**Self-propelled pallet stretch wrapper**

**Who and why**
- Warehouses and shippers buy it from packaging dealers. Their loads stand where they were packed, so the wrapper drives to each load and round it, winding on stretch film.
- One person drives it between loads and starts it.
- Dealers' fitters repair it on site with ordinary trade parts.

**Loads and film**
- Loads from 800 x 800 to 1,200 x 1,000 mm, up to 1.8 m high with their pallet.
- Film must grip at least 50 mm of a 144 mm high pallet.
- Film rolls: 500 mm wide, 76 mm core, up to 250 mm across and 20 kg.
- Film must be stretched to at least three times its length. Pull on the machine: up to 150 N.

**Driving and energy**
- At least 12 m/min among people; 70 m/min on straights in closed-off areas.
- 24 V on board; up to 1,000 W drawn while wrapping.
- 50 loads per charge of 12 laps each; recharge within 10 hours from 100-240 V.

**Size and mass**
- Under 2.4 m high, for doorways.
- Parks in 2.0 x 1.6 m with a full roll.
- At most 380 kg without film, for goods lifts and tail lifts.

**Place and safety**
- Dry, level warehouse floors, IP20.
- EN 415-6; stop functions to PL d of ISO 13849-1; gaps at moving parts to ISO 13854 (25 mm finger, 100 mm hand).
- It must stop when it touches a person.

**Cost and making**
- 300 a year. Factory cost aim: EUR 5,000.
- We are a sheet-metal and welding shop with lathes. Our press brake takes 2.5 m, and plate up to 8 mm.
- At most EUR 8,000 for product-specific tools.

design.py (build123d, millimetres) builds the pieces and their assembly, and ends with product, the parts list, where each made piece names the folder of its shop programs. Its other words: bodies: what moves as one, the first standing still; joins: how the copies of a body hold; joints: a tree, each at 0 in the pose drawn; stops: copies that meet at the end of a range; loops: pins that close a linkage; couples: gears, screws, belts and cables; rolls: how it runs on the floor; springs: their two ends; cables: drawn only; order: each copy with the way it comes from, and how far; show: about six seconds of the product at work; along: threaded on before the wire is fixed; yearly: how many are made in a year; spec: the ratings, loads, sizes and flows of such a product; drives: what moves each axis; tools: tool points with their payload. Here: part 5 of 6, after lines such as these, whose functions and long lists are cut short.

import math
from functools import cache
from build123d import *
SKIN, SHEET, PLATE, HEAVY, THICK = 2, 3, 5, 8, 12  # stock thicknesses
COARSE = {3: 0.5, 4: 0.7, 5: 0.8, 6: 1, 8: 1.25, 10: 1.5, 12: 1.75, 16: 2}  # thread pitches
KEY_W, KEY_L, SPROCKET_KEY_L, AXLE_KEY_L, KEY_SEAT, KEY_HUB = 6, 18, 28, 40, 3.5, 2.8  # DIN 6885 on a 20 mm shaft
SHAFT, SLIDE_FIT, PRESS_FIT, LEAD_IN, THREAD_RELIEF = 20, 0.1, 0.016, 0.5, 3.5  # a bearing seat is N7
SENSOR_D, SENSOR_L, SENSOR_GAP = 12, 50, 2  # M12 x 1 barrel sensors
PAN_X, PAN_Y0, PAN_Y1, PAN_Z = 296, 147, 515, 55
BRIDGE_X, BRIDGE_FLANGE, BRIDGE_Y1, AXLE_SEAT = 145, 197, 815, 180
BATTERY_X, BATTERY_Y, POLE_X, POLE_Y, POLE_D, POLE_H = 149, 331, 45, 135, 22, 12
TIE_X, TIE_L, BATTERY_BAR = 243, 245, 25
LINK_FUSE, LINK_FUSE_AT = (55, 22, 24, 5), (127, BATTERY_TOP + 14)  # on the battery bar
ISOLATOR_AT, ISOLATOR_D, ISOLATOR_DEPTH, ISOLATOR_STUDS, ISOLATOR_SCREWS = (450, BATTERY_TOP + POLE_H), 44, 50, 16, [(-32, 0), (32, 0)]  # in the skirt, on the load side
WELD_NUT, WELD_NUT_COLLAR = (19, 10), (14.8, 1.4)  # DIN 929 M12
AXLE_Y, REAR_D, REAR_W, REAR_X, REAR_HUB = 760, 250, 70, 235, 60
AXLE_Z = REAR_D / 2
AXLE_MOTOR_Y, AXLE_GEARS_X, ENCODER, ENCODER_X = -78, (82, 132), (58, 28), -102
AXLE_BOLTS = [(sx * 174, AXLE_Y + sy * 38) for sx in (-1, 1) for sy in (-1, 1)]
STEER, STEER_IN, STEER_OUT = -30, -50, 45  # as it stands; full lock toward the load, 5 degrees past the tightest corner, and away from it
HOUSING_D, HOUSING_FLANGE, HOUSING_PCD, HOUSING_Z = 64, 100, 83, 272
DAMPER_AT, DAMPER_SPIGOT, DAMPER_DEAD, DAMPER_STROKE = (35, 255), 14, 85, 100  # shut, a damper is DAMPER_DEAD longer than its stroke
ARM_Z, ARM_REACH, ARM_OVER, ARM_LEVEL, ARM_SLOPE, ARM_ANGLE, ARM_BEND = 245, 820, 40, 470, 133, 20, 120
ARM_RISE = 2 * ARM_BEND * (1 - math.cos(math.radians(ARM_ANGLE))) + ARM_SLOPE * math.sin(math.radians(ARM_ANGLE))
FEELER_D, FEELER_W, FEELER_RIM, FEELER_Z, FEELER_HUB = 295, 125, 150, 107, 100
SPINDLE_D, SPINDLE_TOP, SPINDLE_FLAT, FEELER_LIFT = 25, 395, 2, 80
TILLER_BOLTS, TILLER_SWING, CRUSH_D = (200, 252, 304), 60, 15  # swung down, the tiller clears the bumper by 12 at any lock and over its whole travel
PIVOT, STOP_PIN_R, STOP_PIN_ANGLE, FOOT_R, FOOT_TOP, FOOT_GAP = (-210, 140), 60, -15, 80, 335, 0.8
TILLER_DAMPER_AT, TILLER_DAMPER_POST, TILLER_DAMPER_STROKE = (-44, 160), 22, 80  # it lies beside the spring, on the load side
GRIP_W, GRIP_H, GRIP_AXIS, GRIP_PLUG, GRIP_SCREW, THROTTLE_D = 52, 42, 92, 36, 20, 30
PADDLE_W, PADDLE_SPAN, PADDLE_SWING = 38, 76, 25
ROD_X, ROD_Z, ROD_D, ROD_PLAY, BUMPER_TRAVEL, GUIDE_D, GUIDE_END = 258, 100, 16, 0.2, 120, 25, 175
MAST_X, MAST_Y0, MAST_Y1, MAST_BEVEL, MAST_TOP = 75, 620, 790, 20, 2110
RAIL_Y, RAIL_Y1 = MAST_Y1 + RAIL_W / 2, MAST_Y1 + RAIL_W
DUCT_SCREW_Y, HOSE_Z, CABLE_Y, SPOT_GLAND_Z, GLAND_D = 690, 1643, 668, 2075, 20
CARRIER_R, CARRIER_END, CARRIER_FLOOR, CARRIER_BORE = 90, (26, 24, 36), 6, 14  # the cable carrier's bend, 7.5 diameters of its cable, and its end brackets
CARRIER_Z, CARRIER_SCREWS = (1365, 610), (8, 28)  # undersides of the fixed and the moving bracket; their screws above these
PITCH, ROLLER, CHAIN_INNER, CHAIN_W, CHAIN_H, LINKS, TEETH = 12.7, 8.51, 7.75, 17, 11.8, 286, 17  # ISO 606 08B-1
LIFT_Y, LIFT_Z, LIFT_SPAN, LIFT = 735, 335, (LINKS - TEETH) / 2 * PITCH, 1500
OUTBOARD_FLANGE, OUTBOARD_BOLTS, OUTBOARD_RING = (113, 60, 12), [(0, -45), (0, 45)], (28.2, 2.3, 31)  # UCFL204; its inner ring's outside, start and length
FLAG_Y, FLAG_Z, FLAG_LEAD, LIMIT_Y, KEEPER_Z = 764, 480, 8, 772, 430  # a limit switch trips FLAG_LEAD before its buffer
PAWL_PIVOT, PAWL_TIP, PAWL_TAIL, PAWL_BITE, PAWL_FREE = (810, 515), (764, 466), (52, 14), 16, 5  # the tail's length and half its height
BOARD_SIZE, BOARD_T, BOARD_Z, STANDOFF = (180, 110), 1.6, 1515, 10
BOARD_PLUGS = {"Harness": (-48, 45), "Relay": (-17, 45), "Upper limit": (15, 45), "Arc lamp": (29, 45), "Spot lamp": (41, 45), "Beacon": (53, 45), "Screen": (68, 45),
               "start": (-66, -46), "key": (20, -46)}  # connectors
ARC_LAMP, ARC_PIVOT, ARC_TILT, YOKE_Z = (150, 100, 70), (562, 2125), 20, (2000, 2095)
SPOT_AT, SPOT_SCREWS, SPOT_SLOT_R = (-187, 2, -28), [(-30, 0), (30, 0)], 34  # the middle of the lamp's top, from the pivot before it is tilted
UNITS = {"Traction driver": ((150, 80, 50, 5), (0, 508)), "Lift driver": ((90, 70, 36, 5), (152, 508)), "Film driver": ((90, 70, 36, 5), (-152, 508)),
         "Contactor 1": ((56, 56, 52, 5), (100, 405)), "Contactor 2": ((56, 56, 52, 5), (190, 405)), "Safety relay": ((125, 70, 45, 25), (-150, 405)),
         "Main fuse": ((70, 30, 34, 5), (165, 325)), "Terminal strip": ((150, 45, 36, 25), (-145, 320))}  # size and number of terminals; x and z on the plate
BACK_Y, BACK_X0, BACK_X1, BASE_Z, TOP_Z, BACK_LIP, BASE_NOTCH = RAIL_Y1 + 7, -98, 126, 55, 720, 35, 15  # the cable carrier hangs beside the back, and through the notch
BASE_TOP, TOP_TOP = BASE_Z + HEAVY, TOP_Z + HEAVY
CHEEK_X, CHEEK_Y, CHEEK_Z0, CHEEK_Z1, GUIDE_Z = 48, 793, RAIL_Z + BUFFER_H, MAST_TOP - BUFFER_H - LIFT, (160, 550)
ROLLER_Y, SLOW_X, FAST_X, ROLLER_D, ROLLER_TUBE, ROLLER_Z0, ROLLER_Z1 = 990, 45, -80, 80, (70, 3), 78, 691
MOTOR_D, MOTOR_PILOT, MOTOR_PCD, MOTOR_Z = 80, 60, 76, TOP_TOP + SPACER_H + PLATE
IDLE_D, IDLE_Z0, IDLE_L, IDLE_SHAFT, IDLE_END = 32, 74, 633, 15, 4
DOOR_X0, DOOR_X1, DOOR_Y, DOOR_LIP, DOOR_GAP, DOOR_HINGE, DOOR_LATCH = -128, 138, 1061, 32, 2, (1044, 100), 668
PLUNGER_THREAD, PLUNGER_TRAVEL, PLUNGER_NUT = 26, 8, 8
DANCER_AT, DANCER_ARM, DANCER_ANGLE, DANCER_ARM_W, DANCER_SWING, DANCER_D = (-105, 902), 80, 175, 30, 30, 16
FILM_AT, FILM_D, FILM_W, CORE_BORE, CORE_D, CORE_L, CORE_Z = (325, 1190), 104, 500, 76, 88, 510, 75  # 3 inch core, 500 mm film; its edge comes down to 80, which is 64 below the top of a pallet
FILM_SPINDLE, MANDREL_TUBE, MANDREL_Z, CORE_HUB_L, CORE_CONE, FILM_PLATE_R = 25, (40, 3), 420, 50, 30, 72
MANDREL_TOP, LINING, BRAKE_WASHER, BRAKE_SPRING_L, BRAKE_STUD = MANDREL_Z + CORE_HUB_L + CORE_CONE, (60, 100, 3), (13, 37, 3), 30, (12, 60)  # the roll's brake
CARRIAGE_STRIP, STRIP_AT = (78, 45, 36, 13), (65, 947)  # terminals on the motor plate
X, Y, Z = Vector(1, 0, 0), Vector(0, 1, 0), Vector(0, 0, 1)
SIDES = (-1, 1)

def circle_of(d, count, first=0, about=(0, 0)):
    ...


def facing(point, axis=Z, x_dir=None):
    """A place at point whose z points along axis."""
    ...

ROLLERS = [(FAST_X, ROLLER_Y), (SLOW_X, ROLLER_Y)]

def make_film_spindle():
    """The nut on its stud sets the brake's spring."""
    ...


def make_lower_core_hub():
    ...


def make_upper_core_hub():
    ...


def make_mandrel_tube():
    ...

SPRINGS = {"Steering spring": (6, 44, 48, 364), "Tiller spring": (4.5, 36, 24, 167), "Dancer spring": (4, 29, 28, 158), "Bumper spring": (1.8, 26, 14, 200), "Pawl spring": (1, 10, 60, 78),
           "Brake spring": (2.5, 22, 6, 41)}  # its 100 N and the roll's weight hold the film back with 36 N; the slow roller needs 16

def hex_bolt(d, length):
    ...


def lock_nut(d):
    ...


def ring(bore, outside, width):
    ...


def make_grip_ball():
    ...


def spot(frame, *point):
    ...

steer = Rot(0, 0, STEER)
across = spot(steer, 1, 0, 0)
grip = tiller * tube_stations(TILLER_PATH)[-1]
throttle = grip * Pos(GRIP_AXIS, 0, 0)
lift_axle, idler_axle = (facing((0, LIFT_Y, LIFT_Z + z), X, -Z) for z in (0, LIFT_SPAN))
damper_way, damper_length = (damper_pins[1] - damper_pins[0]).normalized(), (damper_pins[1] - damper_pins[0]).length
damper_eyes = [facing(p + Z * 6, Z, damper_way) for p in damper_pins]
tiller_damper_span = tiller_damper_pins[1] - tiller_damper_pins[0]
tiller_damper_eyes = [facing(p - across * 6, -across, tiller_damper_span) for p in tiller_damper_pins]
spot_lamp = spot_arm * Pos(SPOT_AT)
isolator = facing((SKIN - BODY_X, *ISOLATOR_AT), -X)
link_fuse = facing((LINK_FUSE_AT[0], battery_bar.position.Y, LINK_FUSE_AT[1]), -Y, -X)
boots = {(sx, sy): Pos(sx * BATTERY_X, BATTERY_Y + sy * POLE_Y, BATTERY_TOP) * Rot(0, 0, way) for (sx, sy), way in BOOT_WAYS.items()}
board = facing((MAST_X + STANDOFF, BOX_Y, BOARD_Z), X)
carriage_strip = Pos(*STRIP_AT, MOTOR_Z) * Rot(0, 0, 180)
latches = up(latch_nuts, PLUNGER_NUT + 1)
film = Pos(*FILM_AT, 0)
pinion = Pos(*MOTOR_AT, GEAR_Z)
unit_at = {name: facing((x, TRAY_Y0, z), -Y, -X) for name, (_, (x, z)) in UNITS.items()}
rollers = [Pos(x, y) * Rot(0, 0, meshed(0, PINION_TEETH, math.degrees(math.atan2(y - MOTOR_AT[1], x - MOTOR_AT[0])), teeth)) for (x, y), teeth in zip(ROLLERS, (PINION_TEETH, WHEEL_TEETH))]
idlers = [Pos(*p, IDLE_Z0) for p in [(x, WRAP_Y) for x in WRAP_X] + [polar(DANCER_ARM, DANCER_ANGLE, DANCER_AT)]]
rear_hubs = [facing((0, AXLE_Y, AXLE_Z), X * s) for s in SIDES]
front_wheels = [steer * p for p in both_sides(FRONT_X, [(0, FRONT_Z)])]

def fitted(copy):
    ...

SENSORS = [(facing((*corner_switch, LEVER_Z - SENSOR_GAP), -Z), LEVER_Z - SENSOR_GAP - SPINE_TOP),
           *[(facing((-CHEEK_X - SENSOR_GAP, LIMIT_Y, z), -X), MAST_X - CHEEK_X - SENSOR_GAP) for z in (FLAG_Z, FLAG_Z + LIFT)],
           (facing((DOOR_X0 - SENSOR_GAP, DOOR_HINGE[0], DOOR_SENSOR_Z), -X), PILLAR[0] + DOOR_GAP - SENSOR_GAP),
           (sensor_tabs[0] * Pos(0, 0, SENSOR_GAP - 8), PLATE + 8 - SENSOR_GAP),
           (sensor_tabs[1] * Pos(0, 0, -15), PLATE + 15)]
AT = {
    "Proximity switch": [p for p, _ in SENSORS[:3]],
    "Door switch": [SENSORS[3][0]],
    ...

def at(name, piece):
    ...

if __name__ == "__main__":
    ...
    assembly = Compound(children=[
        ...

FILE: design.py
        film * Pos(0, 0, BASE_TOP) * make_film_spindle(),  # Film spindle-1
        *at("Film spindle bolt", hex_bolt(12, 30)),  # Film spindle bolt
        film * Pos(0, 0, BASE_TOP) * ring(*LINING),  # Brake lining-1
        film * make_lower_core_hub(),  # Lower core hub-1
        *at("Grip ball", make_grip_ball()),  # Grip ball
        film * facing((0, 0, CORE_Z + CORE_HUB_L + CORE_CONE), Y, Z) * make_mandrel_tube(),  # Mandrel tube-1
        film * Pos(0, 0, MANDREL_Z) * make_upper_core_hub(),  # Upper core hub-1
        *at("Mandrel washer", ring(*BRAKE_WASHER)),  # Mandrel washer
        fitted("Brake spring-1"),  # Brake spring-1
        *at("Mandrel nut", lock_nut(12)),  # Mandrel nut
        film * Pos(0, 0, CORE_Z) * ring(CORE_BORE, CORE_D, CORE_L),  # Film core-1
        film * Pos(0, 0, CORE_Z + (CORE_L - FILM_W) / 2) * ring(CORE_D, FILM_D, FILM_W),  # Film-1
    ])


# ---- The product

STEEL, TURNED, ALUMINIUM = "mild steel S235", "free-cutting steel 11SMnPb30", "aluminium 6061-T6"
GREY, TEAL, BLACK, ORANGE, ZINC = "#2c3842 paint", "#173848 paint", "#1b1d20 paint", "#e8500f paint", "zinc steel"


def made(material, finish, *names):
    return {name: {"folder": name.lower().replace(" ", "_"), "material": material, "finish": finish} for name in names}


def standard(size, *names, **more):
    return {name: {"bought": size, **more} for name in names}


def unit(name, material, finish, grams, *threads, **more):
    return {"bought": name, "material": material, "finish": finish, "grams": grams, **({"threads": list(threads)} if threads else {}), **more}


def thread(d, start, end, male=False, pitch=None):
    return {"male": male, "d": d, "pitch": pitch or COARSE[d], "from": list(start), "to": list(end)}


def sensor(name):
    return unit(name, "nickel-plated brass", "chrome", 30, thread(SENSOR_D, (0, 0, 0), (0, 0, SENSOR_L - 5), True, 1))


def button(name, finish):
    return unit(name, "pa6", finish, 25, thread(22, (0, 0, -13), (0, 0, 0), True, 1.5))


def some(name, *numbers):
    """These copies of a piece; all that AT lists, if no numbers are given."""
    return [f"{name}-{k}" for k in numbers or range(1, len(AT[name]) + 1)]


def put(names, way=Z, travel=40, **more):
    return {"put": [names] if isinstance(names, str) else names, "from": [round(v, 6) for v in way], "travel": travel, **more}


def first(*names):
    return {"put": list(names)}


def fit(name, *numbers, travel=40):
    """Steps for copies that go in along their own z."""
    ways = {}
    for copy in some(name, *numbers):
        ways.setdefault(tuple(round(v, 6) + 0 for v in AT[name][int(copy.rpartition("-")[2]) - 1].z_axis.direction), []).append(copy)
    return [put(names, way, travel) for way, names in ways.items()]


def group(name, *steps):
    return {"group": name, "steps": list(steps)}


def members(steps):
    return [copy for step in steps for copy in (members(step["steps"]) if "group" in step else step["put"]) if copy[0] != "@"]


def bearing(kind, k):
    return [f"{kind} bearing inner-{k}", f"{kind} bearing outer-{k}"]


def shaft_end(k):
    return fit("End washer", k) + fit("End screw", k)


def hinge(name, on, moves, point, axis, **more):
    return {"name": name, "type": "hinge", "on": on, "moves": moves, "at": list(point), "axis": list(axis), **more}


def slide(name, on, moves, point, axis, travel, **more):
    return {"name": name, "type": "slide", "on": on, "moves": moves, "at": list(point), "axis": list(axis), "range": [0, travel], **more}


def stop(joint, where, *pair):
    return {"joint": joint, "at": where, "between": list(pair)}


def joined(how, one, *others):
    return [[other, one, how] for other in others]


TRANSAXLE = "transaxle gear motor 24 V 500 W, 2500 rpm, 25:1 gearbox with differential, spring-applied brake 3.5 N m and two-channel safety encoder"
LIFT_MOTOR = "worm gear motor 24 V 200 W, 1800 rpm, 80:1 gearbox with hollow shaft 20, spring-applied brake 2 N m and pulse sensor"
FILM_MOTOR = "planetary gear motor 24 V 250 W, 2600 rpm, 8:1 gearbox"
REAR_WHEEL, FRONT_WHEEL = "drive wheel 250 x 70, non-marking rubber, bore 20 with keyway", "wheel 160 x 40, rubber on aluminium, ball bearings, bore 20"
FEELER_WHEEL, IDLER = "pneumatic wheel 11.5 x 5.00-6, ball bearings, bore 20", "idler sprocket 08B-1, 17 teeth, on a ball bearing, bore 20"
THROTTLE, PLUNGER = "wig-wag throttle 5 V, spring centred, with tilt switch", "index plunger M16x1.5, pin 8, travel 8, with rest position"
FRICTION_HINGE, OUTBOARD = "torque hinge insert 12 N m, pilot 17, square drive 9, 12 long", "two-bolt flange bearing UCFL204, bore 20, with grub screw"
DAMPER = f"oil damper with eyes 8/18, stroke {DAMPER_STROKE}, length {DAMPER_DEAD + 2 * DAMPER_STROKE}, 7 N s/mm"
TILLER_DAMPER = f"oil damper with eyes 8/18, stroke {TILLER_DAMPER_STROKE}, length {DAMPER_DEAD + 2 * TILLER_DAMPER_STROKE}, 3 N s/mm going in, free coming out"
ARC, SPOT, BEACON_NAME, FILM = "LED arc projector 24 V 18 W, red", "LED spot projector 24 V 10 W, red", "LED beacon with sounder 24 V 5 W, green", "stretch film roll 500 mm on a 76 mm core"

pieces = {
    **made(STEEL, BLACK, "Pan", "Spine", "Nose plate", "Spine cap", "Buffer lug", "Damper post", "Axle bridge", "Bumper tab", "Battery frame", "Battery bar", "Steering head", "Spring lug", "Tiller damper post", "Duct", "Duct lug", "Lamp yoke",
           "Carriage back", "Carriage base", "Carriage top", "Carriage cheek", "Cheek bridge", "Chain comb", "Pawl lug", "Cable lug", "Sensor tab"),
    **made("structural steel S355", BLACK, "Steering post", "Front axle"),
    **made("structural steel S355", ZINC, "Steering lever"),
    **made("spring steel", BLACK, "Bumper hoop"),
    **made(STEEL, GREY, "Feeler arm", "Arm hub", "Spindle sleeve", "Tiller cheek", "Tiller web", "Tiller tube", "Handle ring", "Mast foot", "Mast", "Rail", "Rail tie", "Mast tie", "Motor pad", "Bearing pad", "Arrester rack",
           "Mast stay", "Stay lug", "Mast cap", "Jack bar", "Crush sleeve", "Sprocket guard", "Guard cover", "Idler guard", "Beacon plate"),
    **made(STEEL, TEAL, "Skirt", "Charger cover", "Motor cover", "Control box"),
    **made(STEEL, ORANGE, "Hood shell", "Hood top"),
    **made(STEEL, ZINC, "Electrics plate", "Spot arm", "Chain keeper", "Motor plate", "Film door", "Hinge boss", "Door sill", "Nip guard", "Dancer shaft", "Dancer arm", "Dancer cam"),
    **made(STEEL, "steel", "Roller tube"),
    **made(TURNED, ZINC, "Steering housing", "Bearing spacer", "Lever spacer", "Spacer", "Spring post", "Feeler spindle", "Bumper rod", "Bearing seat", "Gear spacer", "Idle spindle", "Film spindle", "Side stud", "Dancer stop"),
    **made("steel C45", ZINC, "Tiller pin", "Pawl pin", "Idler shaft", "Sprocket shaft", "Guide stud", "Lower journal", "Upper journal"),
    **made("steel C45", "blackened steel", "Pinion", "Gear wheel", "Pawl"),
    **made("stainless steel 304", "stainless steel", "Control panel"),
    **made(ALUMINIUM, "aluminium", "Idle tube", "Mandrel tube", "Lead tube"),
    **made(ALUMINIUM, "black anodised aluminium", "Pillar"),
    **made("brass C360", "brass", "Bumper guide"),
    **made("acetal (POM)", "white plastic", "Guide wheel", "Side wheel"),
    **made("PA6", "white plastic", "Lower core hub", "Upper core hub"),
    **made("ABS", "#1f4150 plastic", "Lid"),
    **made("PA12", "#55626a plastic", "Tiller head"),
    **made("PA12", "#f0c018 plastic", "Paddle"),
    **made("rubber NBR", "#26303a rubber", "Roller cover"),
    **made("spring steel", ZINC, *SPRINGS),
    **made("FR4", "green", "Controller board"),
    # Where there is no lock nut, screws in what turns or shakes go in with medium threadlocker: shaft ends, spindles, studs, stops, motors, mast, keeper and cam.
    **standard("ISO4762 M4x8", "Unit screw"), **standard("ISO4762 M4x12", "Throttle screw"), **standard("ISO4762 M5x12", "Film motor screw"),
    **standard("ISO4762 M6x8", "Earth screw", "Plate screw"), **standard("ISO4762 M6x12", "Lamp screw", "Seat screw", "Cam screw"), **standard("ISO4762 M6x16", "Hinge screw"),
    **standard("ISO4762 M6x20", "Keeper bolt"), **standard("ISO4762 M8x16", "Housing screw", "Bumper screw"), **standard("ISO4762 M8x20", "Lift motor screw"), **standard("ISO4762 M8x45", "Stop screw"),
    **standard("ISO4762 M8x50", "Spacer screw"), **standard("ISO4762 M8x60", "Anchor screw"), **standard("ISO4762 M10x55", "Hub bolt"),
    **standard("ISO4762 M6x12", "Bracket screw", finish=ZINC), **standard("ISO4762 M8x45", "Tiller bolt", finish=ZINC), **standard("ISO7380 M6x10", "Cover screw", finish=ZINC), **standard("ISO7380 M6x20", "Tab screw", finish=ZINC),
    **standard("ISO7380 M3x6", "Board screw"), **standard("ISO7380 M4x8", "Panel screw", "Guard screw", "Carrier screw"), **standard("ISO7380 M4x10", "Hood screw"), **standard("ISO7380 M4x16", "Screen screw"),
    **standard("ISO7380 M5x16", "Lid screw"), **standard("ISO7380 M6x8", "Buffer screw"), **standard("ISO7380 M6x10", "Box screw", "Cap screw"), **standard("ISO7380 M6x12", "Duct screw"),
    **standard("ISO7380 M6x16", "Spindle screw"), **standard("ISO7380 M8x16", "End screw"), **standard("ISO7380 M8x25", "Pillar screw", "Back screw"),
    **standard("ISO7380 M8x20", "Dancer stop screw"), **standard("ISO4017 M8x80", "Jack screw"),
    **standard("ISO4017 M10x25", "Stay bolt", "Axle bolt", "Outboard bolt"), **standard("ISO4017 M12x30", "Film spindle bolt", "Mast bolt"),
    **standard("ISO10511 M4", "Screen nut"), **standard("ISO7040 M8", "Tie nut", "Tiller nut", "Jack nut", "Back nut"),
    **standard("ISO7040 M10", "Hub nut", "Stay nut", "Stud nut"), **standard("ISO7040 M12", "Pin nut", "Pawl nut", "Mandrel nut"), **standard("ISO7040 M16", "Post nut"),
    **standard("ISO4035 M12x1", "Sensor nut"), **standard("ISO4035 M16x1.5", "Latch nut"), **standard("ISO7089 M10", "Outboard washer"), **standard("ISO7089 M16", "Post washer"),
    **standard("CLINCH M4", "Small clinch nut"), **standard("CLINCH M6", "Clinch nut"),
    **standard("ISO4026 M6x6", "Grub screw"), **standard("ISO4026 M6x10", "Set screw"), **standard("TAPPING 3.9x13", "Head screw"), **standard(f"ROD M8x{TIE_L}", "Tie rod"), **standard(f"STANDOFF M3x{STANDOFF}", "Standoff"),
    **standard("ISO2338 6x40", "Pawl finger"), **standard("ISO2338 8x24", "Door dowel"),
    **standard("BEARING 6001", "Small bearing inner", "Small bearing outer"), **standard("BEARING 6204", "Roller bearing inner", "Roller bearing outer"),
    **standard("BEARING 6205", "Steering bearing inner", "Steering bearing outer"),
    "Mast nut": unit("weld nut M12, DIN 929", "steel", BLACK, 14, thread(12, (0, 0, -WELD_NUT_COLLAR[1]), (0, 0, WELD_NUT[1] - WELD_NUT_COLLAR[1]))),
    "Earth washer": unit("toothed contact washer M6 with the earth lead's ring terminal", "steel", ZINC, 1.2),
    "Cam washer": unit("large washer ISO7093 M6, 18 x 1.6", "steel", ZINC, 3),
    "End washer": unit("large washer ISO7093 M8, 24 x 2", "steel", ZINC, 6),
    "Mandrel washer": unit("large washer ISO7093 M12, 37 x 3", "steel", ZINC, 22),
    "Brake lining": unit("friction lining ring 100 x 60 x 3", "bakelite", "#4a4038 plastic", 28),
    "Grip ball": unit("ball plunger 12 x 16, plain body to press in, stroke 2.5, 30 to 55 N", "steel", "steel", 9),
    "Key": unit("parallel key DIN6885 A 6 x 6 x 18", "steel C45", "steel", 5),
    "Sprocket key": unit("parallel key DIN6885 A 6 x 6 x 28", "steel C45", "steel", 8),
    "Wheel key": unit("parallel key DIN6885 A 6 x 6 x 40", "steel C45", "steel", 11),
    "Pawl hook": unit("grooved pin with neck DIN1469 C 6 x 35", "steel", "steel", 7),
    "Rivet nut": unit("blind rivet nut M5, flat head, sheet 0.5-3, steel", "steel", ZINC, 2, thread(5, (0, 0, -6.5), (0, 0, -12))),
    "Grommet": unit("rubber grommet for a 40 mm hole, 40 x 32, 3 mm panel", "rubber", "black rubber", 5, flexible=True),
    "Snap bush": unit("nylon snap bushing for a 12 mm hole, bore 9, 3 mm panel", "pa6", "black plastic", 0.5, flexible=True),
    "Long snap bush": unit("nylon snap bushing for a 12 mm hole, bore 9, 8 mm panel", "pa6", "black plastic", 0.8, flexible=True),
    "Cable bush": unit("nylon snap bushing for a 20 mm hole, bore 17, 8 mm panel", "pa6", "black plastic", 1.3, flexible=True),
    "Cable tie": unit("nylon cable tie 200 x 4.8", "pa6", "black plastic", 1.2, flexible=True),
    "Hole plug": unit("nylon blanking plug for a 16 mm hole, 2 mm panel", "pa6", "black plastic", 0.8, flexible=True),
    "Carrier end": unit(f"end bracket with strain relief, sold with 1040 mm of cable carrier, 18 x 14 inside, radius {CARRIER_R}", "pa6", "black plastic", 16, *[thread(4, (0, 0, rise), (0, CARRIER_FLOOR, rise)) for rise in CARRIER_SCREWS]),
    "Circlip": unit("retaining ring for a 20 mm shaft, 1.2 thick", "spring steel", "blackened steel", 1.3),
    "Stud circlip": unit("shaft circlip DIN 471 12 x 1, groove 11.5 x 1.1", "spring steel", "blackened steel", 0.5),
    "Wheel circlip": unit("bore circlip DIN 472 28 x 1.2, groove 29.4 x 1.3", "spring steel", "blackened steel", 1.8),
    "Bush": unit("flanged sintered bush 12 x 18 x 8, flange 24 x 3", "sintered bronze", "bronze", 11),
    "Rod bush": unit("flanged sintered bush 16 x 22 x 16, flange 28 x 3", "sintered bronze", "bronze", 24),
    "Damper screw": unit("shoulder screw 8 x 12, M6, ISO 7379, 12.9", "alloy steel 12.9", "blackened steel", 12, thread(6, (0, 0, -2.6), (0, 0, -11), True)),
    "Damper tube": unit(DAMPER, "steel", BLACK, 130),
    "Damper rod": unit(DAMPER, "steel", "chrome", 76),
    "Tiller damper tube": unit(TILLER_DAMPER, "steel", BLACK, 115),
    "Tiller damper rod": unit(TILLER_DAMPER, "steel", "chrome", 68),
    "Lock buffer": unit("rubber stop buffer 30 x 30, one stud M8 x 20", "rubber", "black rubber", 42, thread(8, (0, 0, 0), (0, 0, -20), True)),
    "Wing screw": unit("wing screw M8 x 20, DIN 316", "steel", ZINC, 25, thread(8, (0, 0, 0), (0, 0, -20), True)),
    "Knob": unit("mushroom knob 40 with stud M8 x 14", "bakelite", "black plastic", 45, thread(8, (0, 0, 0), (0, 0, -14), True)),
    "Tube plug": unit("tube end plug 50 x 30 x 1-2.5", "ldpe", "black plastic", 9),
    "Buffer": unit("rubber buffer mount 25 x 20 M6, stud 18 mm and tapped hole", "rubber", "black rubber", 28, thread(6, (0, 0, 0), (0, 0, -18), True)),
    "Top buffer": unit("rubber buffer mount 25 x 20 M6, two tapped holes", "rubber", "black rubber", 26, thread(6, (0, 0, 0), (0, 0, 6))),
    "Gland": unit("cable gland M20x1.5", "pa6", "black plastic", 12, thread(GLAND_D, (0, 0, 0), (0, 0, -9), True, 1.5)),
    "Gland nut": unit("lock nut M20x1.5 for cable glands", "pa6", "black plastic", 2, thread(GLAND_D, (0, 0, 0), (0, 0, 6), pitch=1.5)),
    "Latch body": unit(PLUNGER, "steel", ZINC, 35, thread(16, (0, 0, -1), (0, 0, -PLUNGER_THREAD), True, 1.5)),
    "Latch pin": unit(PLUNGER, "steel pin with a pa6 knob", "black plastic", 35),
    "Hinge case": unit(FRICTION_HINGE, "zinc", ZINC, 90),
    "Hinge shaft": unit(FRICTION_HINGE, "steel", "steel", 60),
    "Transaxle case": unit(TRANSAXLE, "aluminium", "aluminium", 6000, *[thread(10, (x, y - AXLE_Y, AXLE_SEAT - AXLE_Z), (x, y - AXLE_Y, AXLE_SEAT - AXLE_Z - 22)) for x, y in AXLE_BOLTS]),
    "Transaxle motor": unit(TRANSAXLE, "steel", BLACK, 5200),
    "Transaxle brake": unit(TRANSAXLE, "steel", ZINC, 1000),
    "Transaxle encoder": unit(TRANSAXLE, "aluminium", BLACK, 150),
    "Half shaft": unit(TRANSAXLE, "steel", "steel", 380, thread(8, (0, 0, REAR_X + REAR_HUB / 2 - 0.5), (0, 0, REAR_X + REAR_HUB / 2 - 18.5))),
    "Rear wheel centre": unit(REAR_WHEEL, "cast iron", GREY, 4400),
    "Rear tyre": unit(REAR_WHEEL, "rubber", "#4a4d50 rubber", 1700),
    "Front wheel bearings": unit(FRONT_WHEEL, "bearing steel", "steel", 170),
    "Front wheel centre": unit(FRONT_WHEEL, "aluminium", "aluminium", 600),
    "Front tyre": unit(FRONT_WHEEL, "rubber", "black rubber", 380),
    "Feeler bearings": unit(FEELER_WHEEL, "bearing steel", "steel", 230),
    "Feeler rim": unit(FEELER_WHEEL, "steel", BLACK, 1600),
    "Feeler tyre": unit(FEELER_WHEEL, "rubber", "black rubber", 1900),
    "Lift gear motor": unit(LIFT_MOTOR, "aluminium", "#5a7896 paint", 5800),
    "Lift brake": unit(LIFT_MOTOR, "steel", ZINC, 600),
    "Lift shaft": unit(LIFT_MOTOR, "steel", "steel", 630),
    "Outboard housing": unit(OUTBOARD, "cast iron", "green paint", 388),
    "Outboard ring": unit(OUTBOARD, "bearing steel", "steel", 72, thread(6, *[(0, r, sum(OUTBOARD_RING[1:]) - 4) for r in (OUTBOARD_RING[0] / 2, SHAFT / 2)])),
    "Lift sprocket": unit("sprocket 08B-1, 17 teeth, bore 20, keyway 6", "steel C45", "steel", 380, thread(6, (0, 22.5, 14), (0, SHAFT / 2 + KEY_HUB, 14))),
    "Idler sprocket": unit(IDLER, "steel C45", "steel", 210),
    "Idler bearing": unit(IDLER, "bearing steel", "steel", 70),
    "Chain": unit(f"roller chain 08B-1, simplex, {LINKS} pitches", "steel", "grey steel", 2540),
    "Film gear motor": unit(FILM_MOTOR, "aluminium", BLACK, 3400, *[thread(5, (*p, 0), (*p, 10)) for p in circle_of(MOTOR_PCD, 4, 70)]),
    "Film motor shaft": unit(FILM_MOTOR, "steel", "steel", 350, thread(8, (0, 0, 0.5), (0, 0, 18.5))),
    "Throttle case": unit(THROTTLE, "pa6", "black plastic", 50, thread(4, (0, THROTTLE_D / 2, 0), (0, THROTTLE_D / 2 - 6.5, 0))),
    "Throttle shaft": unit(THROTTLE, "steel", "steel", 40, *[thread(4, (0, 0, s * (GRIP_W / 2 + 13)), (0, 0, s * (GRIP_W / 2 + 3))) for s in SIDES]),
    "Battery": unit("sealed lead battery 12 V 100 Ah, M8 terminals", "abs", "#50555a plastic", 31000),
    "Terminal boot": unit("insulating boot for an M8 battery terminal and a 16 mm2 lead", "rubber", "black rubber", 9),
    "Link fuse": unit("covered fuse holder with 125 A bolt-down fuse, 32 V", "pbt", "black plastic", 45),
    "Battery isolator": unit("battery isolator switch 48 V 200 A, lockable, panel mount, shrouded M8 studs", "pbt", "#a02020 plastic", 280, *[thread(6, (*p, 0), (*p, -10)) for p in ISOLATOR_SCREWS]),
    "Traction driver": unit("DC motor controller 24 V 70 A, four-quadrant, with precharge, direction enables, two current limits and brake output", "aluminium", "aluminium", 600),
    "Motor driver": unit("DC motor controller 24 V 30 A, four-quadrant, with precharge, direction enables, brake output and its own 30 A fuse", "aluminium", "aluminium", 250),

    "Contactor": unit("DC contactor 24 V 100 A, coil 13 W, with mirror contact", "pbt", "black plastic", 350),
    "Main fuse": unit("fuse block with 100 A main fuse, 20 A charger fuse and 10 A control fuse", "pbt", "#a02020 plastic", 90),
    "Safety relay": unit("configurable safety relay 24 V 3 W, PL d, with speed and direction monitor, six two-channel inputs, monitored reset, feedback loop, six safe outputs, six signal outputs", "pa6", "#f0c018 plastic", 340),
    "Terminal strip": unit("terminal strip, 25 ways at 6 mm, 32 A, with keyed plugs", "pa6", "grey plastic", 220),
    "Carriage terminals": unit("terminal strip, 13 ways at 6 mm, 32 A, with keyed plugs", "pa6", "grey plastic", 120),
    "Charger": unit("battery charger 24 V 12 A, with fused IEC inlet and drive interlock", "aluminium", "aluminium", 1500),
    "Proximity switch": sensor("inductive proximity switch M12, 24 V 0.2 W, range 4 mm"),
    "Door switch": sensor("inductive safety switch M12, 24 V 0.7 W, range 4 mm, two self-testing outputs, PL d"),
    "Dancer sensor": sensor("analogue inductive sensor M12, 24 V 0.3 W, range 6 mm, 0-10 V"),
    "Photocell": sensor("diffuse photocell M12, 24 V 0.5 W, range 800 mm"),
    "Switch mat": unit("pressure-sensitive safety pad on foam, 25 thick, cut to shape, four wires", "polyurethane", "black rubber", 1300),
    "Safety edge": unit("pressure-sensitive safety edge, flat, 75 x 10, 1420 long, trips at 50 N, four wires", "rubber", "black rubber", 880),
    "Touch screen": unit("touch panel 7 inch, 24 V 6 W, RS-485", "abs", "black plastic", 600),
    "Start button": button("push button 22 mm, green", "green plastic"),
    "Reset button": button("push button 22 mm, blue", "blue plastic"),
    "Release button": button("push button 22 mm, white", "white plastic"),
    "Key switch": button("key switch 22 mm", "chrome"),
    "Speed key switch": button("key switch 22 mm, with a lock of its own; the key comes out only when it is off", "chrome"),
    "Emergency stop": button("emergency stop button 22 mm, 40 mm head, twist release", "red plastic"),
    "Contact block": unit("switch contact block for 22 mm buttons, two make contacts, with fixing ring, 24 V 6 A", "pa6", "black plastic", 30, thread(22, (0, 0, 0), (0, 0, 12), pitch=1.5)),
    "Stop contact block": unit("switch contact block for 22 mm buttons, two positively opening break contacts, with fixing ring, 24 V 6 A", "pa6", "black plastic", 30, thread(22, (0, 0, 0), (0, 0, 12), pitch=1.5)),
    "Arc lamp": unit(ARC, "aluminium", "#8c141c paint", 850, *[thread(6, (s * ARC_LAMP[0] / 2, 0, 0), (s * (ARC_LAMP[0] / 2 - 12), 0, 0)) for s in SIDES]),
    "Arc lens": unit(ARC, "pc", "#ffd9a0 plastic", 40),
    "Spot lamp": unit(SPOT, "aluminium", "#2b2830 paint", 650, *[thread(6, (*p, 0), (*p, -12)) for p in SPOT_SCREWS]),
    "Spot lens": unit(SPOT, "pc", "#4a1820 plastic", 30),
    "Beacon": unit(BEACON_NAME, "abs", "#2b3038 plastic", 350),
    "Beacon lens": unit(BEACON_NAME, "pc", "#7fd8b0 plastic", 50),
    "Film core": unit(FILM, "card", "#b09468 card", 550, prop=True),
    "Film": unit(FILM, "ldpe", "#eef0f0 plastic", 1100, prop=True),
}


def idle_roller(k):
    """A tube on two bearings round its spindle."""
    return group(f"idle roller {k}", first(f"Idle tube-{k}"), put(bearing("Small", 2 * k + 3), -Z), put(f"Idle spindle-{k}", Z, IDLE_L), put(bearing("Small", 2 * k + 4)))


def stretch_roller(k):
    return group(f"stretch roller {k}", first(f"Roller tube-{k}"), put(f"Lower journal-{k}", -Z), put(f"Upper journal-{k}"), put(f"Roller cover-{k}", Z, 680))


def wheel_on_stud(name, k, bearing_number, clip):
    """The bearing is pressed against the wheel's lip and clipped in; then both go on the stud, and are clipped there."""
    way, label = AT[name][k - 1].z_axis.direction, f"{name.lower()} {k} with bearing"
    return [group(label, first(f"{name}-{k}"), put(bearing("Small", bearing_number), -way), *fit("Wheel circlip", clip)), put(f"@{label}", way), *fit("Stud circlip", clip)]


def side_wheel(k):
    """It goes through the cheek's notch, and is screwed on from behind."""
    return [group(f"side wheel {k}", first(f"Side stud-{k}"), *wheel_on_stud("Side wheel", k, k + 10, k + 4)), put(f"@side wheel {k}", X * SIDES[k > 2], 70), *shaft_end(k + 11)]


def with_sensor(name, k, nut):
    return fit(name, k, travel=SENSOR_L) + fit("Sensor nut", nut)


ahead = spot(steer, 0, -1, 0)
along_grip = grip.x_axis.direction
chassis_steps = [
    group("chassis", first("Pan-1"), put(some("Spine", 1, 2), Z, 220), put(some("Battery frame", 1, 2), Z, 200), put("Nose plate-1", -Y, 220), put("Spine cap-1"), put(["Buffer lug-1", "Damper post-1"]),
          put("Axle bridge-1", Y), *fit("Mast nut")),
    first("@chassis"),
    group("transaxle", first("Transaxle case-1", "Transaxle motor-1", "Transaxle brake-1", "Transaxle encoder-1", *some("Half shaft", 1, 2))), put("@transaxle", Y, 300), *fit("Axle bolt"),
    *[put(f"Wheel key-{k}", hub.y_axis.direction, 10) for k, hub in enumerate(rear_hubs, 1)],
    *[step for k, s in enumerate(SIDES, 1) for step in (put([f"Rear wheel centre-{k}", f"Rear tyre-{k}"], X * s, 90), *shaft_end(k))],
    put(some("Bumper guide", 1, 2), -Y, 80),
    *[step for k, s in enumerate(SIDES, 1) for step in (group(f"rod bearing {k}", first(f"Bumper tab-{k}"), *fit("Rod bush", k)), {"put": [f"@rod bearing {k}"], "path": [[-s * 80, 0, 0], [0, 0, 200]]})], *fit("Tab screw"),
    *with_sensor("Proximity switch", 1, 1), *fit("Sensor nut", 7), *fit("Long snap bush", 1), *fit("Lock buffer", travel=25),
    group("housing", first("Steering housing-1"), put(bearing("Steering", 1), -Z), put("Bearing spacer-1", Z, 120), put(bearing("Steering", 2))), put("@housing", Z, 130), *fit("Housing screw"),
]
steering_steps = [
    first("Steering head-1"), put("Front axle-1", across, 150), put(["Steering post-1", "Spring lug-1"]), put("Tiller damper post-1", -across),
    *[step for k, s in enumerate(SIDES, 1) for step in (put([f"Front wheel bearings-{k}", f"Front wheel centre-{k}", f"Front tyre-{k}"], across * s, 60), *shaft_end(k + 2))],
    put("Spring post-3", across), *fit("Stop screw", 5, travel=50),
    group("feeler arm", first("Feeler arm-1"), put("Arm hub-1", -Z, 70), put("Spindle sleeve-1", Z, 50), *fit("Tube plug")), put("@feeler arm", Z, 250), *fit("Hub bolt", travel=60), *fit("Hub nut"),
]
lever_steps = [put("Lever spacer-1", Z, 50), put("Steering lever-1"), *fit("Post washer"), *fit("Post nut"), *fit("Spring post", 2), *fit("Stop screw", 3, travel=50)]
tiller_steps = [
    first("Tiller tube-1"), put(some("Crush sleeve", 1, 2, 3), ahead), put("Handle ring-1", spot(steer, 0, 0, -1), 200), group("foot", first("Tiller web-1"), put(some("Tiller cheek", 1, 2), -ahead)), put("@foot", ahead, 200),
    *fit("Tiller bolt", travel=50), *fit("Tiller nut"),
    put("Tiller pin-3", -across, 90), *fit("Pin nut", 3), put("Tiller head-1", along_grip), *fit("Head screw"),
    put(["Throttle case-1", "Throttle shaft-1"], across, 70), *fit("Throttle screw", 1), *fit("Paddle"), *fit("Throttle screw", 2, 3),
]
carriage_steps = [
    first("Carriage back-1"), put("Carriage base-1", -Z), put("Chain comb-1", -Y), put(some("Carriage cheek", 1, 2), -Y), put(some("Cheek bridge", 1, 2), -Y, 60),
    put(["Pawl lug-1", "Cable lug-1"], -Y, 60), put("Pawl hook-1", X), *fit("Guide stud"), *fit("Stud nut", travel=20),
    group("pawl", first("Pawl-1"), put("Pawl finger-1", -X)), put("@pawl", -Y, 100), put("Pawl pin-1", X, 50), *fit("Pawl nut", travel=22), put("Pawl spring-1", -X, 25),
    *[step for k in (1, 2, 3, 4) for step in wheel_on_stud("Guide wheel", k, k, k)], *[step for k in (1, 2, 3, 4) for step in side_wheel(k)],
    put("Carrier end-2", -Y), *fit("Carrier screw", 3, 4), put("Nip guard-1", Y, 260), *fit("Plate screw", 3, 4),
    *fit("Bearing seat", 1, 2), *fit("Seat screw", *range(1, 7)), put(bearing("Roller", 1)), put(bearing("Roller", 2)), *fit("Bush", 1),
    *fit("Dancer stop"), *fit("Dancer stop screw"), *fit("Long snap bush", 3), put("Lead tube-1"),
    stretch_roller(1), put("@stretch roller 1"), stretch_roller(2), put("@stretch roller 2"),
    idle_roller(3), group("dancer", first("Dancer shaft-1"), put("Dancer arm-1", -Z, 50), put("Dancer arm-2", Z, 70), put("@idle roller 3", -X), *fit("Spindle screw", 5, 6)), put("@dancer"),
    put(some("Pillar", 1, 2)), *fit("Pillar screw", 1, 2, 3, 4), *fit("Door dowel"),
    group("top plate", first("Carriage top-1"), put(some("Sensor tab", 1, 2)), *fit("Bearing seat", 3, 4), *fit("Seat screw", *range(7, 13)), put(bearing("Roller", 3), -Z), put(bearing("Roller", 4), -Z),
          *fit("Bush", 2), *fit("Cable bush"), *fit("Long snap bush", 2, 4)), put("@top plate", Z, 70), *fit("Pillar screw", 5, 6, 7, 8), *fit("Back screw"), *fit("Plate screw", 5, 6),
    put("Dancer cam-1"), *fit("Cam washer"), *fit("Cam screw"), *fit("Spring post", 4, 5), *fit("Anchor screw", travel=65), *fit("Back nut", travel=15), *fit("Stop screw", 4, travel=50), put("Dancer spring-1", Z, 60),
    *with_sensor("Dancer sensor", 1, 5), *with_sensor("Photocell", 1, 6),
    put(some("Gear spacer", 1, 2), Z, 45), put("Key-1", rollers[0].y_axis.direction, 10), put("Key-2", rollers[1].y_axis.direction, 10), put(["Pinion-1", "Gear wheel-1"]), *shaft_end(6), *shaft_end(7),
    group("film drive", first("Film gear motor-1", "Film motor shaft-1"), put("Motor plate-1", -Z, 50), *fit("Film motor screw"), put("Key-3", Y, 10), put("Pinion-2", -Z), *shaft_end(8)),
    *fit("Spacer", 2, 3, 4), put("@film drive", Z, 80), *fit("Spacer screw", travel=55), put("Carriage terminals-1"), *fit("Unit screw", 19, 20),
    idle_roller(1), idle_roller(2), group("door", first("Film door-1"), put(some("Hinge boss", 1, 2)), put("@idle roller 1", -Y), put("@idle roller 2", -Y), *fit("Spindle screw", 1, 2, 3, 4)), put("@door", Y, 110),
    *[step for k, s in enumerate(SIDES, 1) for step in (put([f"Hinge case-{k}", f"Hinge shaft-{k}"], X * s), *fit("Latch nut", k), put([f"Latch body-{k}", f"Latch pin-{k}"], X * s))],
    *fit("Hinge screw"), *with_sensor("Door switch", 1, 4), put("Door sill-1", Y, 80), *fit("Plate screw", 7, 8), *fit("Buffer", 2, 3),
    group("hood", first("Hood shell-1"), put("Hood top-1")), put("@hood", Z, 240), *fit("Hood screw"), *fit("Hole plug"),
    put("Film spindle-1"), *fit("Film spindle bolt"), put("Brake lining-1", Z, 500), group("mandrel", first("Lower core hub-1"), *fit("Grip ball"), put("Mandrel tube-1"), put("Upper core hub-1")), put("@mandrel", Z, 500),
    *fit("Mandrel washer", 1, travel=70), put("Brake spring-1", Z, 70), *fit("Mandrel washer", 2), *fit("Mandrel nut"),
    put("Switch mat-1", -Z),
]
order = [
    *chassis_steps,
    group("steering", *steering_steps), put("@steering", -Z, 200), *lever_steps, *fit("Spacer", 1), *fit("Spring post", 1), *fit("Stop screw", 1, 2, travel=50), put("Steering spring-1", Z, 80),
    put(["Damper tube-1", "Damper rod-1"]), *fit("Damper screw", 1, 2),
    group("feeler", first("Feeler spindle-1"), put(["Feeler bearings-1", "Feeler rim-1", "Feeler tyre-1"], -Z, 120), *shaft_end(5)), put("@feeler", -Z, 130), *fit("Wing screw"), *fit("Knob"),
    put(some("Bumper rod", 1, 2), -Y, 400),
    *[{"put": [f"{name}-{k}"], "path": [[0, 25, 0], [-s * 80, 0, 0], [0, 0, 200]]} for k, s in enumerate(SIDES, 9) for name in ("End washer", "End screw")], put(some("Bumper spring", 1, 2), -Y, 170),
    group("bumper", first("Bumper hoop-1"), put("Safety edge-1", -Y, 300)), put("@bumper", -Z, 140), *fit("Bumper screw"),
    group("guard", first("Sprocket guard-1"), *fit("Small clinch nut", 21, 22)),
    group("mast", first("Mast-1"), *fit("Clinch nut", travel=20), put(some("Mast tie", *range(4, 9)), Y, 130), put(some("Mast tie", 1, 2, 3), Y, 80), put("Arrester rack-1", Z, 1750), put("@guard", Y, 110), put(some("Rail", 1, 2), Y), put("Mast foot-1", -Y, 280), put("Rail tie-1", -Z),
          put("Motor pad-1", X), put("Bearing pad-1", -X), put("Stay lug-1", -Y), put("Mast stay-1", -Y), *fit("Stay bolt"), *fit("Stay nut"), *fit("Buffer", 1), *fit("Snap bush", travel=15), *fit("Grommet", travel=15)),
    put("@mast", Y, 260), *fit("Mast bolt"),
    group("electrics", first("Electrics plate-1"), *fit("Small clinch nut", *range(1, 17)),
          put(["Traction driver-1", *some("Motor driver", 1, 2), *some("Contactor", 1, 2), "Main fuse-1", "Safety relay-1", "Terminal strip-1"], -Y, 70), *fit("Unit screw", *range(1, 17))),
    {"put": ["@electrics"], "path": [[0, 0, 200], [0, -200, 0]]}, *fit("Plate screw", 1, 2),
    group("sprocket shaft", first("Sprocket shaft-1"), put(["Sprocket key-1", "Wheel key-3"], Y, 10)), group("lift drive", first("Lift gear motor-1", "Lift shaft-1", "Lift brake-1"), put("@sprocket shaft", -X, 100), *shaft_end(11)),
    {"put": ["Lift sprocket-1"], "path": [[0, 0, -22], [0, 150, 0]]}, put("@lift drive", X, 220), *fit("Lift motor screw"), *fit("Set screw"),
    put(["Outboard housing-1", "Outboard ring-1"], -X, 50), *fit("Outboard washer"), *fit("Outboard bolt"), *fit("Grub screw"),
    put("Guard cover-1", Y, 80), *fit("Guard screw"),
    group("carriage", *carriage_steps), put("@carriage", Z, 2080),
    group("idler", first("Idler shaft-1"), put(["Idler bearing-1", "Idler sprocket-1"], X, 80), put("Circlip-1", X, 70), put("Idler guard-1", -X, 80), put("Idler guard-2", X, 80)),
    group("cap", first("Mast cap-1"), put("Jack bar-1", -Z), *fit("Top buffer"), *fit("Buffer screw"), put("@idler", -Z), put(some("Jack nut"), Y), *fit("Jack screw", travel=90)),
    put("@cap", Z, 130), *fit("Cap screw"),
    {"put": ["Chain-1"], "in_place": "threaded"},  # a draw wire pulls it through the guard and over the idler; it is laid in the comb and closed with a connecting link
    put("Chain keeper-1", -X, 100), *fit("Keeper bolt", travel=100),
    *with_sensor("Proximity switch", 2, 2), *with_sensor("Proximity switch", 3, 3),
    {"put": ["Gland-1"], "path": [[32, 0, 0], [0, 250, 0]]}, *fit("Gland nut", 1), *fit("Gland", 2), {"put": ["Gland nut-2"], "path": [[45, 0, 0], [0, 250, 0]]},
    group("duct", first("Duct-1"), put(some("Duct lug", 1, 2, 3, 4, 5), -Y), put("Carrier end-1", Y), *fit("Carrier screw", 1, 2)), put("@duct", -X), *fit("Duct screw"),
    put("Lamp yoke-1", -Y), put("Spot arm-1", -X), put("Beacon plate-1", X), put(["Beacon-1", "Beacon lens-1"], X), *fit("Bracket screw"), put(["Arc lamp-1", "Arc lens-1"], -Y, 100), put(["Spot lamp-1", "Spot lens-1"], -spot_lamp.z_axis.direction), *fit("Lamp screw"),
    # The box's clinch nuts are pressed in before its lips are folded
    group("box", first("Control box-1"), put(some("Standoff", *range(1, 7)), -X),
          *[{"put": some("Small clinch nut", *ks), "path": [[-10, 0, 0], [0, 0, dz], [60, 0, 0]]} for ks, dz in (((17, 19), 30), ((18, 20), -30))]), put("@box", X), *fit("Box screw"), put("Controller board-1", X, 100), *fit("Board screw"),
    group("panel", first("Control panel-1"), put("Touch screen-1", X), *fit("Screen screw"), *fit("Screen nut"),
          put(["Start button-1", "Reset button-1", "Release button-1", "Key switch-1", "Speed key switch-1", "Emergency stop-1"], X), *fit("Contact block"), *fit("Stop contact block")),
    put("@panel", X, 60), *fit("Panel screw"), {"put": some("Cable tie", *range(1, 6)), "in_place": "tied"},
    *fit("Earth washer", travel=130), *fit("Earth screw", travel=130), put("Charger-1", -X, 130), *fit("Unit screw", 17, 18), put("Charger cover-1", -X, 200), put("Motor cover-1", X, 200), *fit("Cover screw", 7, 8, 9, 10),
    put(some("Battery", 1, 2), Z, 330), group("battery bar", first("Battery bar-1"), put("Link fuse-1", -Y), *fit("Unit screw", 21, 22)), put("@battery bar", X, 560),
    *fit("Tie rod", travel=260), *fit("Tie nut"), *fit("Terminal boot"),
    group("skirt", first("Skirt-1"), put("Battery isolator-1", X), *fit("Cover screw", 11, 12)), put("@skirt", Z, 300), *fit("Rivet nut"), *fit("Cover screw", *range(1, 7)), put("Lid-1", Z, 230), *fit("Lid screw"),
    group("tiller", *tiller_steps), put("@tiller", ahead, 110), put(some("Tiller pin", 1, 2), -across, 90), *fit("Pin nut", 1, 2), put("Tiller spring-1", spot(steer, 0, 0.4, 1).normalized(), 20),
    put(["Tiller damper tube-1", "Tiller damper rod-1"], -across, 15), *fit("Damper screw", 4), *fit("Damper screw", 3),
    put(["Film core-1", "Film-1"], Z, 460),
]

moving = {
    **{f"{side} drive wheel": [f"{name}-{k}" for name in ("Half shaft", "Wheel key", "Rear wheel centre", "Rear tyre", "End washer", "End screw")] for k, side in enumerate(("right", "left"), 1)},
    **{f"{side} front wheel": [f"Front wheel centre-{k}", f"Front tyre-{k}"] for k, side in enumerate(("right", "left"), 1)},
    "feeler spindle": ["Feeler spindle-1", "Feeler bearings-1", "Knob-1", "End washer-5", "End screw-5"],
    "feeler wheel": ["Feeler rim-1", "Feeler tyre-1"],
    "paddles": ["Throttle shaft-1", *some("Paddle"), *some("Throttle screw", 2, 3)],
    "damper tube": ["Damper tube-1"],
    "damper rod": ["Damper rod-1"],
    "tiller damper tube": ["Tiller damper tube-1"],
    "tiller damper rod": ["Tiller damper rod-1"],
    "bumper": ["Bumper hoop-1", "Safety edge-1", *some("Bumper rod", 1, 2), *some("Bumper screw"), *some("End washer", 9, 10), *some("End screw", 9, 10)],
    "lift sprocket": ["Lift shaft-1", "Sprocket shaft-1", "Wheel key-3", "Sprocket key-1", "Lift sprocket-1", "Set screw-1", "End washer-11", "End screw-11", "Outboard ring-1", "Grub screw-1"],
    "idler sprocket": ["Idler sprocket-1"],
    **{f"guide wheel {k}": [f"Guide wheel-{k}", f"Small bearing outer-{k}", f"Wheel circlip-{k}"] for k in (1, 2, 3, 4)},
    **{f"side wheel {k}": [f"Side wheel-{k}", f"Small bearing outer-{k + 10}", f"Wheel circlip-{k + 4}"] for k in (1, 2, 3, 4)},
    "pawl": ["Pawl-1", "Pawl finger-1"],
    **{name: [*members([stretch_roller(k)]), f"Gear spacer-{k}", f"Key-{k}", gear_copy, f"End washer-{k + 5}", f"End screw-{k + 5}", *some("Roller bearing inner", k, k + 2)]
       for k, name, gear_copy in ((1, "fast roller", "Pinion-1"), (2, "slow roller", "Gear wheel-1"))},
    "film pinion": ["Film motor shaft-1", "Key-3", "Pinion-2", "End washer-8", "End screw-8"],
    **{f"idle roller {k}": [f"Idle tube-{k}", *some("Small bearing outer", 2 * k + 3, 2 * k + 4)] for k in (1, 2, 3)},
    "door": ["Film door-1", *some("Hinge boss", 1, 2), *some("Hinge shaft", 1, 2), *some("Idle spindle", 1, 2), *some("Small bearing inner", 5, 6, 7, 8), *some("Spindle screw", 1, 2, 3, 4)],
    **{f"latch {k}": [f"Latch pin-{k}"] for k in (1, 2)},
    "dancer": ["Dancer shaft-1", *some("Dancer arm", 1, 2), "Idle spindle-3", *some("Small bearing inner", 9, 10), *some("Spindle screw", 5, 6), "Dancer cam-1", "Cam washer-1", "Cam screw-1", "Spring post-5", "Stop screw-4"],
    "film roll": ["Lower core hub-1", *some("Grip ball"), "Mandrel tube-1", "Upper core hub-1", "Mandrel washer-1", "Film core-1", "Film-1"],
}


def the_rest(names):
    return [name for name in names if not any(name in body for body in moving.values())]


bodies = {
    "chassis": ["Pan-1"],
    "steering": the_rest(members(steering_steps + lever_steps)) + [*some("Steering bearing inner", 1, 2), "Bearing spacer-1", "Wing screw-1", *some("Tiller pin", 1, 2), *some("Pin nut", 1, 2), "Tiller spring-1", *some("Damper screw", 2, 4)],
    "tiller": the_rest(members(tiller_steps)) + ["Damper screw-3"],
    "carriage": the_rest(members(carriage_steps)) + ["Chain keeper-1", *some("Keeper bolt")],
    **moving,
}

joins = [
    # MIG fillet welds
    *joined("weld", "Pan-1", *some("Spine", 1, 2), "Axle bridge-1", *some("Battery frame", 1, 2)), *joined("weld", "Spine cap-1", "Buffer lug-1", "Damper post-1"), *joined("weld", "Axle bridge-1", *some("Mast nut")),
    *[join for k in (1, 2) for join in joined("weld", f"Spine-{k}", "Nose plate-1", "Spine cap-1", f"Battery frame-{k}")],
    *joined("weld", "Steering head-1", "Steering post-1", "Front axle-1", "Spring lug-1"), *joined("weld", "Spring lug-1", "Tiller damper post-1"), *joined("weld", "Feeler arm-1", "Arm hub-1", "Spindle sleeve-1"),
    *joined("weld", "Tiller tube-1", "Handle ring-1", *some("Crush sleeve", 1, 2, 3)), *joined("weld", "Tiller web-1", *some("Tiller cheek", 1, 2)),
    *joined("weld", "Mast-1", "Mast foot-1", *some("Rail", 1, 2), *some("Mast tie", *range(1, 9)), "Motor pad-1", "Bearing pad-1", "Arrester rack-1", "Sprocket guard-1"),
    *joined("weld", "Rail tie-1", *some("Rail", 1, 2)), *joined("weld", "Mast stay-1", "Mast foot-1", "Stay lug-1"),
    *joined("weld", "Duct-1", *some("Duct lug", 1, 2, 3, 4, 5)), *joined("weld", "Hood shell-1", "Hood top-1"), *joined("weld", "Mast cap-1", "Jack bar-1"),
    *joined("weld", "Carriage back-1", "Carriage base-1", "Chain comb-1", "Pawl lug-1", "Cable lug-1", *some("Carriage cheek", 1, 2)), *[join for k in (1, 2) for join in joined("weld", f"Carriage cheek-{k}", *some("Cheek bridge", 1, 2))],
    *joined("weld", "Carriage top-1", *some("Sensor tab", 1, 2)), *joined("weld", "Dancer shaft-1", *some("Dancer arm", 1, 2)), *joined("weld", "Film door-1", *some("Hinge boss", 1, 2)),
    # Pressed in
    *joined("press", "Pan-1", *some("Bumper guide", 1, 2)), *joined("press", "Feeler arm-1", *some("Tube plug")), *joined("press", "Control box-1", *some("Standoff", *range(1, 7))),
    *joined("press", "Steering housing-1", *some("Steering bearing outer", 1, 2)), *joined("press", "Steering post-1", *some("Steering bearing inner", 1, 2)),
    *[join for k in (1, 2) for join in joined("press", f"Battery-{k}", *some("Terminal boot", k, k + 2))],
    *[join for k in (1, 2, 3, 4) for join in ([f"Small bearing inner-{k}", f"Guide stud-{k}", "press"], [f"Small bearing outer-{k}", f"Guide wheel-{k}", "press"], [f"Roller bearing outer-{k}", f"Bearing seat-{k}", "press"])],
    *[join for k in (1, 2, 3, 4) for join in ([f"Small bearing inner-{k + 10}", f"Side stud-{k}", "press"], [f"Small bearing outer-{k + 10}", f"Side wheel-{k}", "press"])],
    *[join for k in (1, 2, 3) for ring_name, host in (("inner", "Idle spindle"), ("outer", "Idle tube")) for join in joined("press", f"{host}-{k}", *some(f"Small bearing {ring_name}", 2 * k + 3, 2 * k + 4))],
    # Journals are bonded with retaining compound, the covers with rubber cement
    *[join for k in (1, 2) for join in (*joined("glue", f"Roller tube-{k}", f"Lower journal-{k}", f"Upper journal-{k}", f"Roller cover-{k}"),
                                        [f"Roller bearing inner-{k}", f"Lower journal-{k}", "press"], [f"Roller bearing inner-{k + 2}", f"Upper journal-{k}", "press"])],
    # Dowels, bushes and clinch nuts
    *[[f"Door dowel-{k}", f"Pillar-{k}", "press"] for k in (1, 2)], ["Bush-1", "Carriage base-1", "press"], ["Bush-2", "Carriage top-1", "press"],
    *[[f"Rod bush-{k}", f"Bumper tab-{k}", "press"] for k in (1, 2)], *joined("press", "Lower core hub-1", *some("Grip ball")), ["Pawl hook-1", "Carriage cheek-2", "press"], *joined("press", "Mast-1", *some("Clinch nut")),
    *[join for host, ks in (("Electrics plate-1", range(1, 17)), ("Control box-1", range(17, 21)), ("Sprocket guard-1", (21, 22))) for join in joined("press", host, *some("Small clinch nut", *ks))],
    *joined("rests", "Pan-1", *some("Battery", 1, 2)),  # they stand in their frames, and the bar clamps them down
    ["Mandrel tube-1", "Lower core hub-1", "rests"], ["Upper core hub-1", "Mandrel tube-1", "rests"], ["Mandrel washer-1", "Upper core hub-1", "rests"], ["Film core-1", "Lower core hub-1", "rests"],
    # Set, snapped and bonded
    *joined("crimp", "Skirt-1", *some("Rivet nut")), *joined("snap", "Mast-1", *some("Snap bush"), *some("Grommet")), ["Circlip-1", "Idler shaft-1", "snap"],
    *[[f"{part} circlip-{k + more}", f"{kind} {part.lower()}-{k}", "snap"] for kind, more in (("Guide", 0), ("Side", 4)) for part in ("Wheel", "Stud") for k in (1, 2, 3, 4)],
    *[[f"Long snap bush-{k}", host, "snap"] for k, host in enumerate(("Nose plate-1", "Carriage top-1", "Carriage base-1", "Carriage top-1"), 1)], ["Cable bush-1", "Carriage top-1", "snap"], ["Hole plug-1", "Hood shell-1", "snap"],
    *[[f"Cable tie-{k}", f"Mast tie-{k + 3}", "tie"] for k in range(1, 6)],
    ["Safety edge-1", "Bumper hoop-1", "glue"], *joined("glue", "Carriage base-1", "Switch mat-1", "Brake lining-1"), ["Pawl finger-1", "Pawl-1", "glue"],
    ["Arc lens-1", "Arc lamp-1", "glue"], ["Spot lens-1", "Spot lamp-1", "glue"], ["Beacon lens-1", "Beacon-1", "glue"],  # the lenses come sealed into their lamps
]

joints = [
    *[hinge(f"{side} drive", "chassis", f"{side} drive wheel", (s * REAR_X, AXLE_Y, AXLE_Z), X) for s, side in zip(SIDES, ("right", "left"))],
    hinge("steering", "chassis", "steering", (0, 0, HOUSING_Z), Z, range=[STEER_IN - STEER, STEER_OUT - STEER], holds_by="load"),
    hinge("damper", "chassis", "damper tube", damper_eyes[0].position, Z),
    {**slide("damper rod", "damper tube", "damper rod", damper_eyes[1].position, damper_way, 0), "range": [DAMPER_DEAD + k * DAMPER_STROKE - damper_length for k in (1, 2)]},
    *[hinge(f"{side} front wheel", "steering", f"{side} front wheel", p.position, across) for p, side in zip(front_wheels, ("right", "left"))],
    slide("feeler height", "steering", "feeler spindle", (-ARM_REACH, 0, ARM_Z + ARM_RISE), Z, FEELER_LIFT, holds_by=["Wing screw-1", "Feeler spindle-1"]),
    hinge("feeler wheel", "feeler spindle", "feeler wheel", (-ARM_REACH, 0, FEELER_Z), Z),
    hinge("tiller", "steering", "tiller", spot(steer, 0, *PIVOT), across, range=[0, TILLER_SWING]),
    hinge("tiller damper", "tiller", "tiller damper tube", tiller_damper_eyes[0].position, across),
    {**slide("tiller damper rod", "tiller damper tube", "tiller damper rod", tiller_damper_eyes[1].position, tiller_damper_span.normalized(), 0),
     "range": [DAMPER_DEAD + k * TILLER_DAMPER_STROKE - tiller_damper_span.length for k in (1, 2)]},
    hinge("paddles", "tiller", "paddles", throttle.position, across, range=[-PADDLE_SWING, PADDLE_SWING], holds_by=["Throttle case-1", "Throttle shaft-1"]),  # the throttle's own spring centres them
    slide("bumper", "chassis", "bumper", (0, PAN_Y0, ROD_Z), Y, BUMPER_TRAVEL),
    slide("lift", "chassis", "carriage", (0, RAIL_Y, KEEPER_Z), Z, LIFT),
    hinge("lift sprocket", "chassis", "lift sprocket", lift_axle.position, X),
    hinge("idler sprocket", "chassis", "idler sprocket", idler_axle.position, X),
    *[hinge(f"guide wheel {k}", "carriage", f"guide wheel {k}", p.position, X) for k, p in enumerate(AT["Guide wheel"], 1)],
    *[hinge(f"side wheel {k}", "carriage", f"side wheel {k}", p.position, Y) for k, p in enumerate(AT["Side wheel"], 1)],
    hinge("pawl", "carriage", "pawl", (CHEEK_X - PLATE, *PAWL_PIVOT), X, range=[0, PAWL_FREE]),  # with the chain broken it also swings PAWL_BITE the other way, into the rack
    hinge("film feed", "carriage", "film pinion", pinion.position, Z),
    *[hinge(name, "carriage", name, (*p, ROLLER_Z0), Z) for p, name in zip(ROLLERS, ("fast roller", "slow roller"))],
    *[slide(f"latch {k}", "carriage", f"latch {k}", p.position, X * s, PLUNGER_TRAVEL) for k, (p, s) in enumerate(zip(latches, SIDES), 1)],
    hinge("door", "carriage", "door", (0, *DOOR_HINGE), -X, range=[0, 90], after={"latch 1": PLUNGER_TRAVEL, "latch 2": PLUNGER_TRAVEL}, holds_by=["Hinge case-1", "Hinge shaft-1"]),  # both hinges brake it
    hinge("dancer", "carriage", "dancer", (*DANCER_AT, TOP_Z), -Z, range=[0, DANCER_SWING]),
    *[hinge(f"idle roller {k}", on, f"idle roller {k}", p.position, Z) for k, (p, on) in enumerate(zip(idlers, ("door", "door", "dancer")), 1)],
    hinge("film roll", "carriage", "film roll", (*FILM_AT, CORE_Z), Z, holds_by=["Brake lining-1", "Lower core hub-1"]),
]


def run(body, d, *corners):
    """The points of a cable that lies on one body, straight from corner to corner, with bends of over three diameters."""
    corners = [Vector(c) for c in corners]
    ways = [(b - a).normalized() for a, b in zip(corners, corners[1:])]
    points = [(corners[0], ways[0])]
    for corner, a, b in zip(corners[1:], ways, ways[1:]):
        cut = 3.2 * d * math.tan(math.radians(a.get_angle(b)) / 2)
        points += [(corner - a * cut, a), (corner + b * cut, b)]
    return [[body, [round(v, 1) for v in p], [round(v, 3) for v in way]] for p, way in points + [(corners[-1], ways[-1])]]


def cable(d, *corners, on="chassis", finish="black rubber"):
    return {"d": d, "finish": finish, "through": run(on, d, *corners)}


def terminal(name, k, frame=None, size=None):
    """The top of a unit's screw terminal, counted from the middle one."""
    length, width, high, ways = size or UNITS[name][0]
    return spot(frame or unit_at[name], -k * length / ways, width / 2 - 7, high / 2 + 5)


def to_unit(name, k, y=512):
    """The last two corners of a lead that comes from the front to a unit behind the batteries."""
    end = terminal(name, k)
    return Vector(end.X, y, end.Z), end


def to_strip(k):
    return to_unit("Terminal strip", k)


def link(d, a, b, finish="grey rubber"):
    """A lead between two of these units; each end is a name and a terminal."""
    return cable(d, *to_unit(*a)[::-1], *to_unit(*b), finish=finish)


def to_carriage_strip(k, z=835):
    end = terminal("", k, carriage_strip, CARRIAGE_STRIP)
    return (end.X, end.Y, z), end


def sensor_lead(k, out=18):
    """The first two corners of a sensor's lead."""
    return spot(SENSORS[k][0], 0, 0, SENSOR_L), spot(SENSORS[k][0], 0, 0, SENSOR_L + out)


def from_pole(which, out=57):
    """The first two corners of a battery lead, from its post through the boot."""
    return spot(boots[which], 7, 0, POLE_H), spot(boots[which], out, 0, POLE_H)


def plug(name):
    """Where a cable meets its connector on the controller board."""
    return spot(board, *BOARD_PLUGS[name], BOARD_T + 6)


def from_board(name, z=HOSE_Z):
    """Corners from a connector on the board's upper edge, through the box to where the cable turns into the mast."""
    return plug(name), (MAST_X + 36, plug(name).Y, BOARD_Z + 75), (MAST_X + 36, CABLE_Y, z)


RED, WHITE, GREY_LEAD = "red rubber", "white rubber", "grey rubber"
WINDOW_X, MOTOR_Y = -20, AXLE_Y + AXLE_MOTOR_Y
fuse_in, fuse_out = (terminal("", k, link_fuse, LINK_FUSE) for k in (-2, 2))
isolator_in, isolator_out = (spot(isolator, -s * ISOLATOR_STUDS, 0, -ISOLATOR_DEPTH) for s in SIDES)
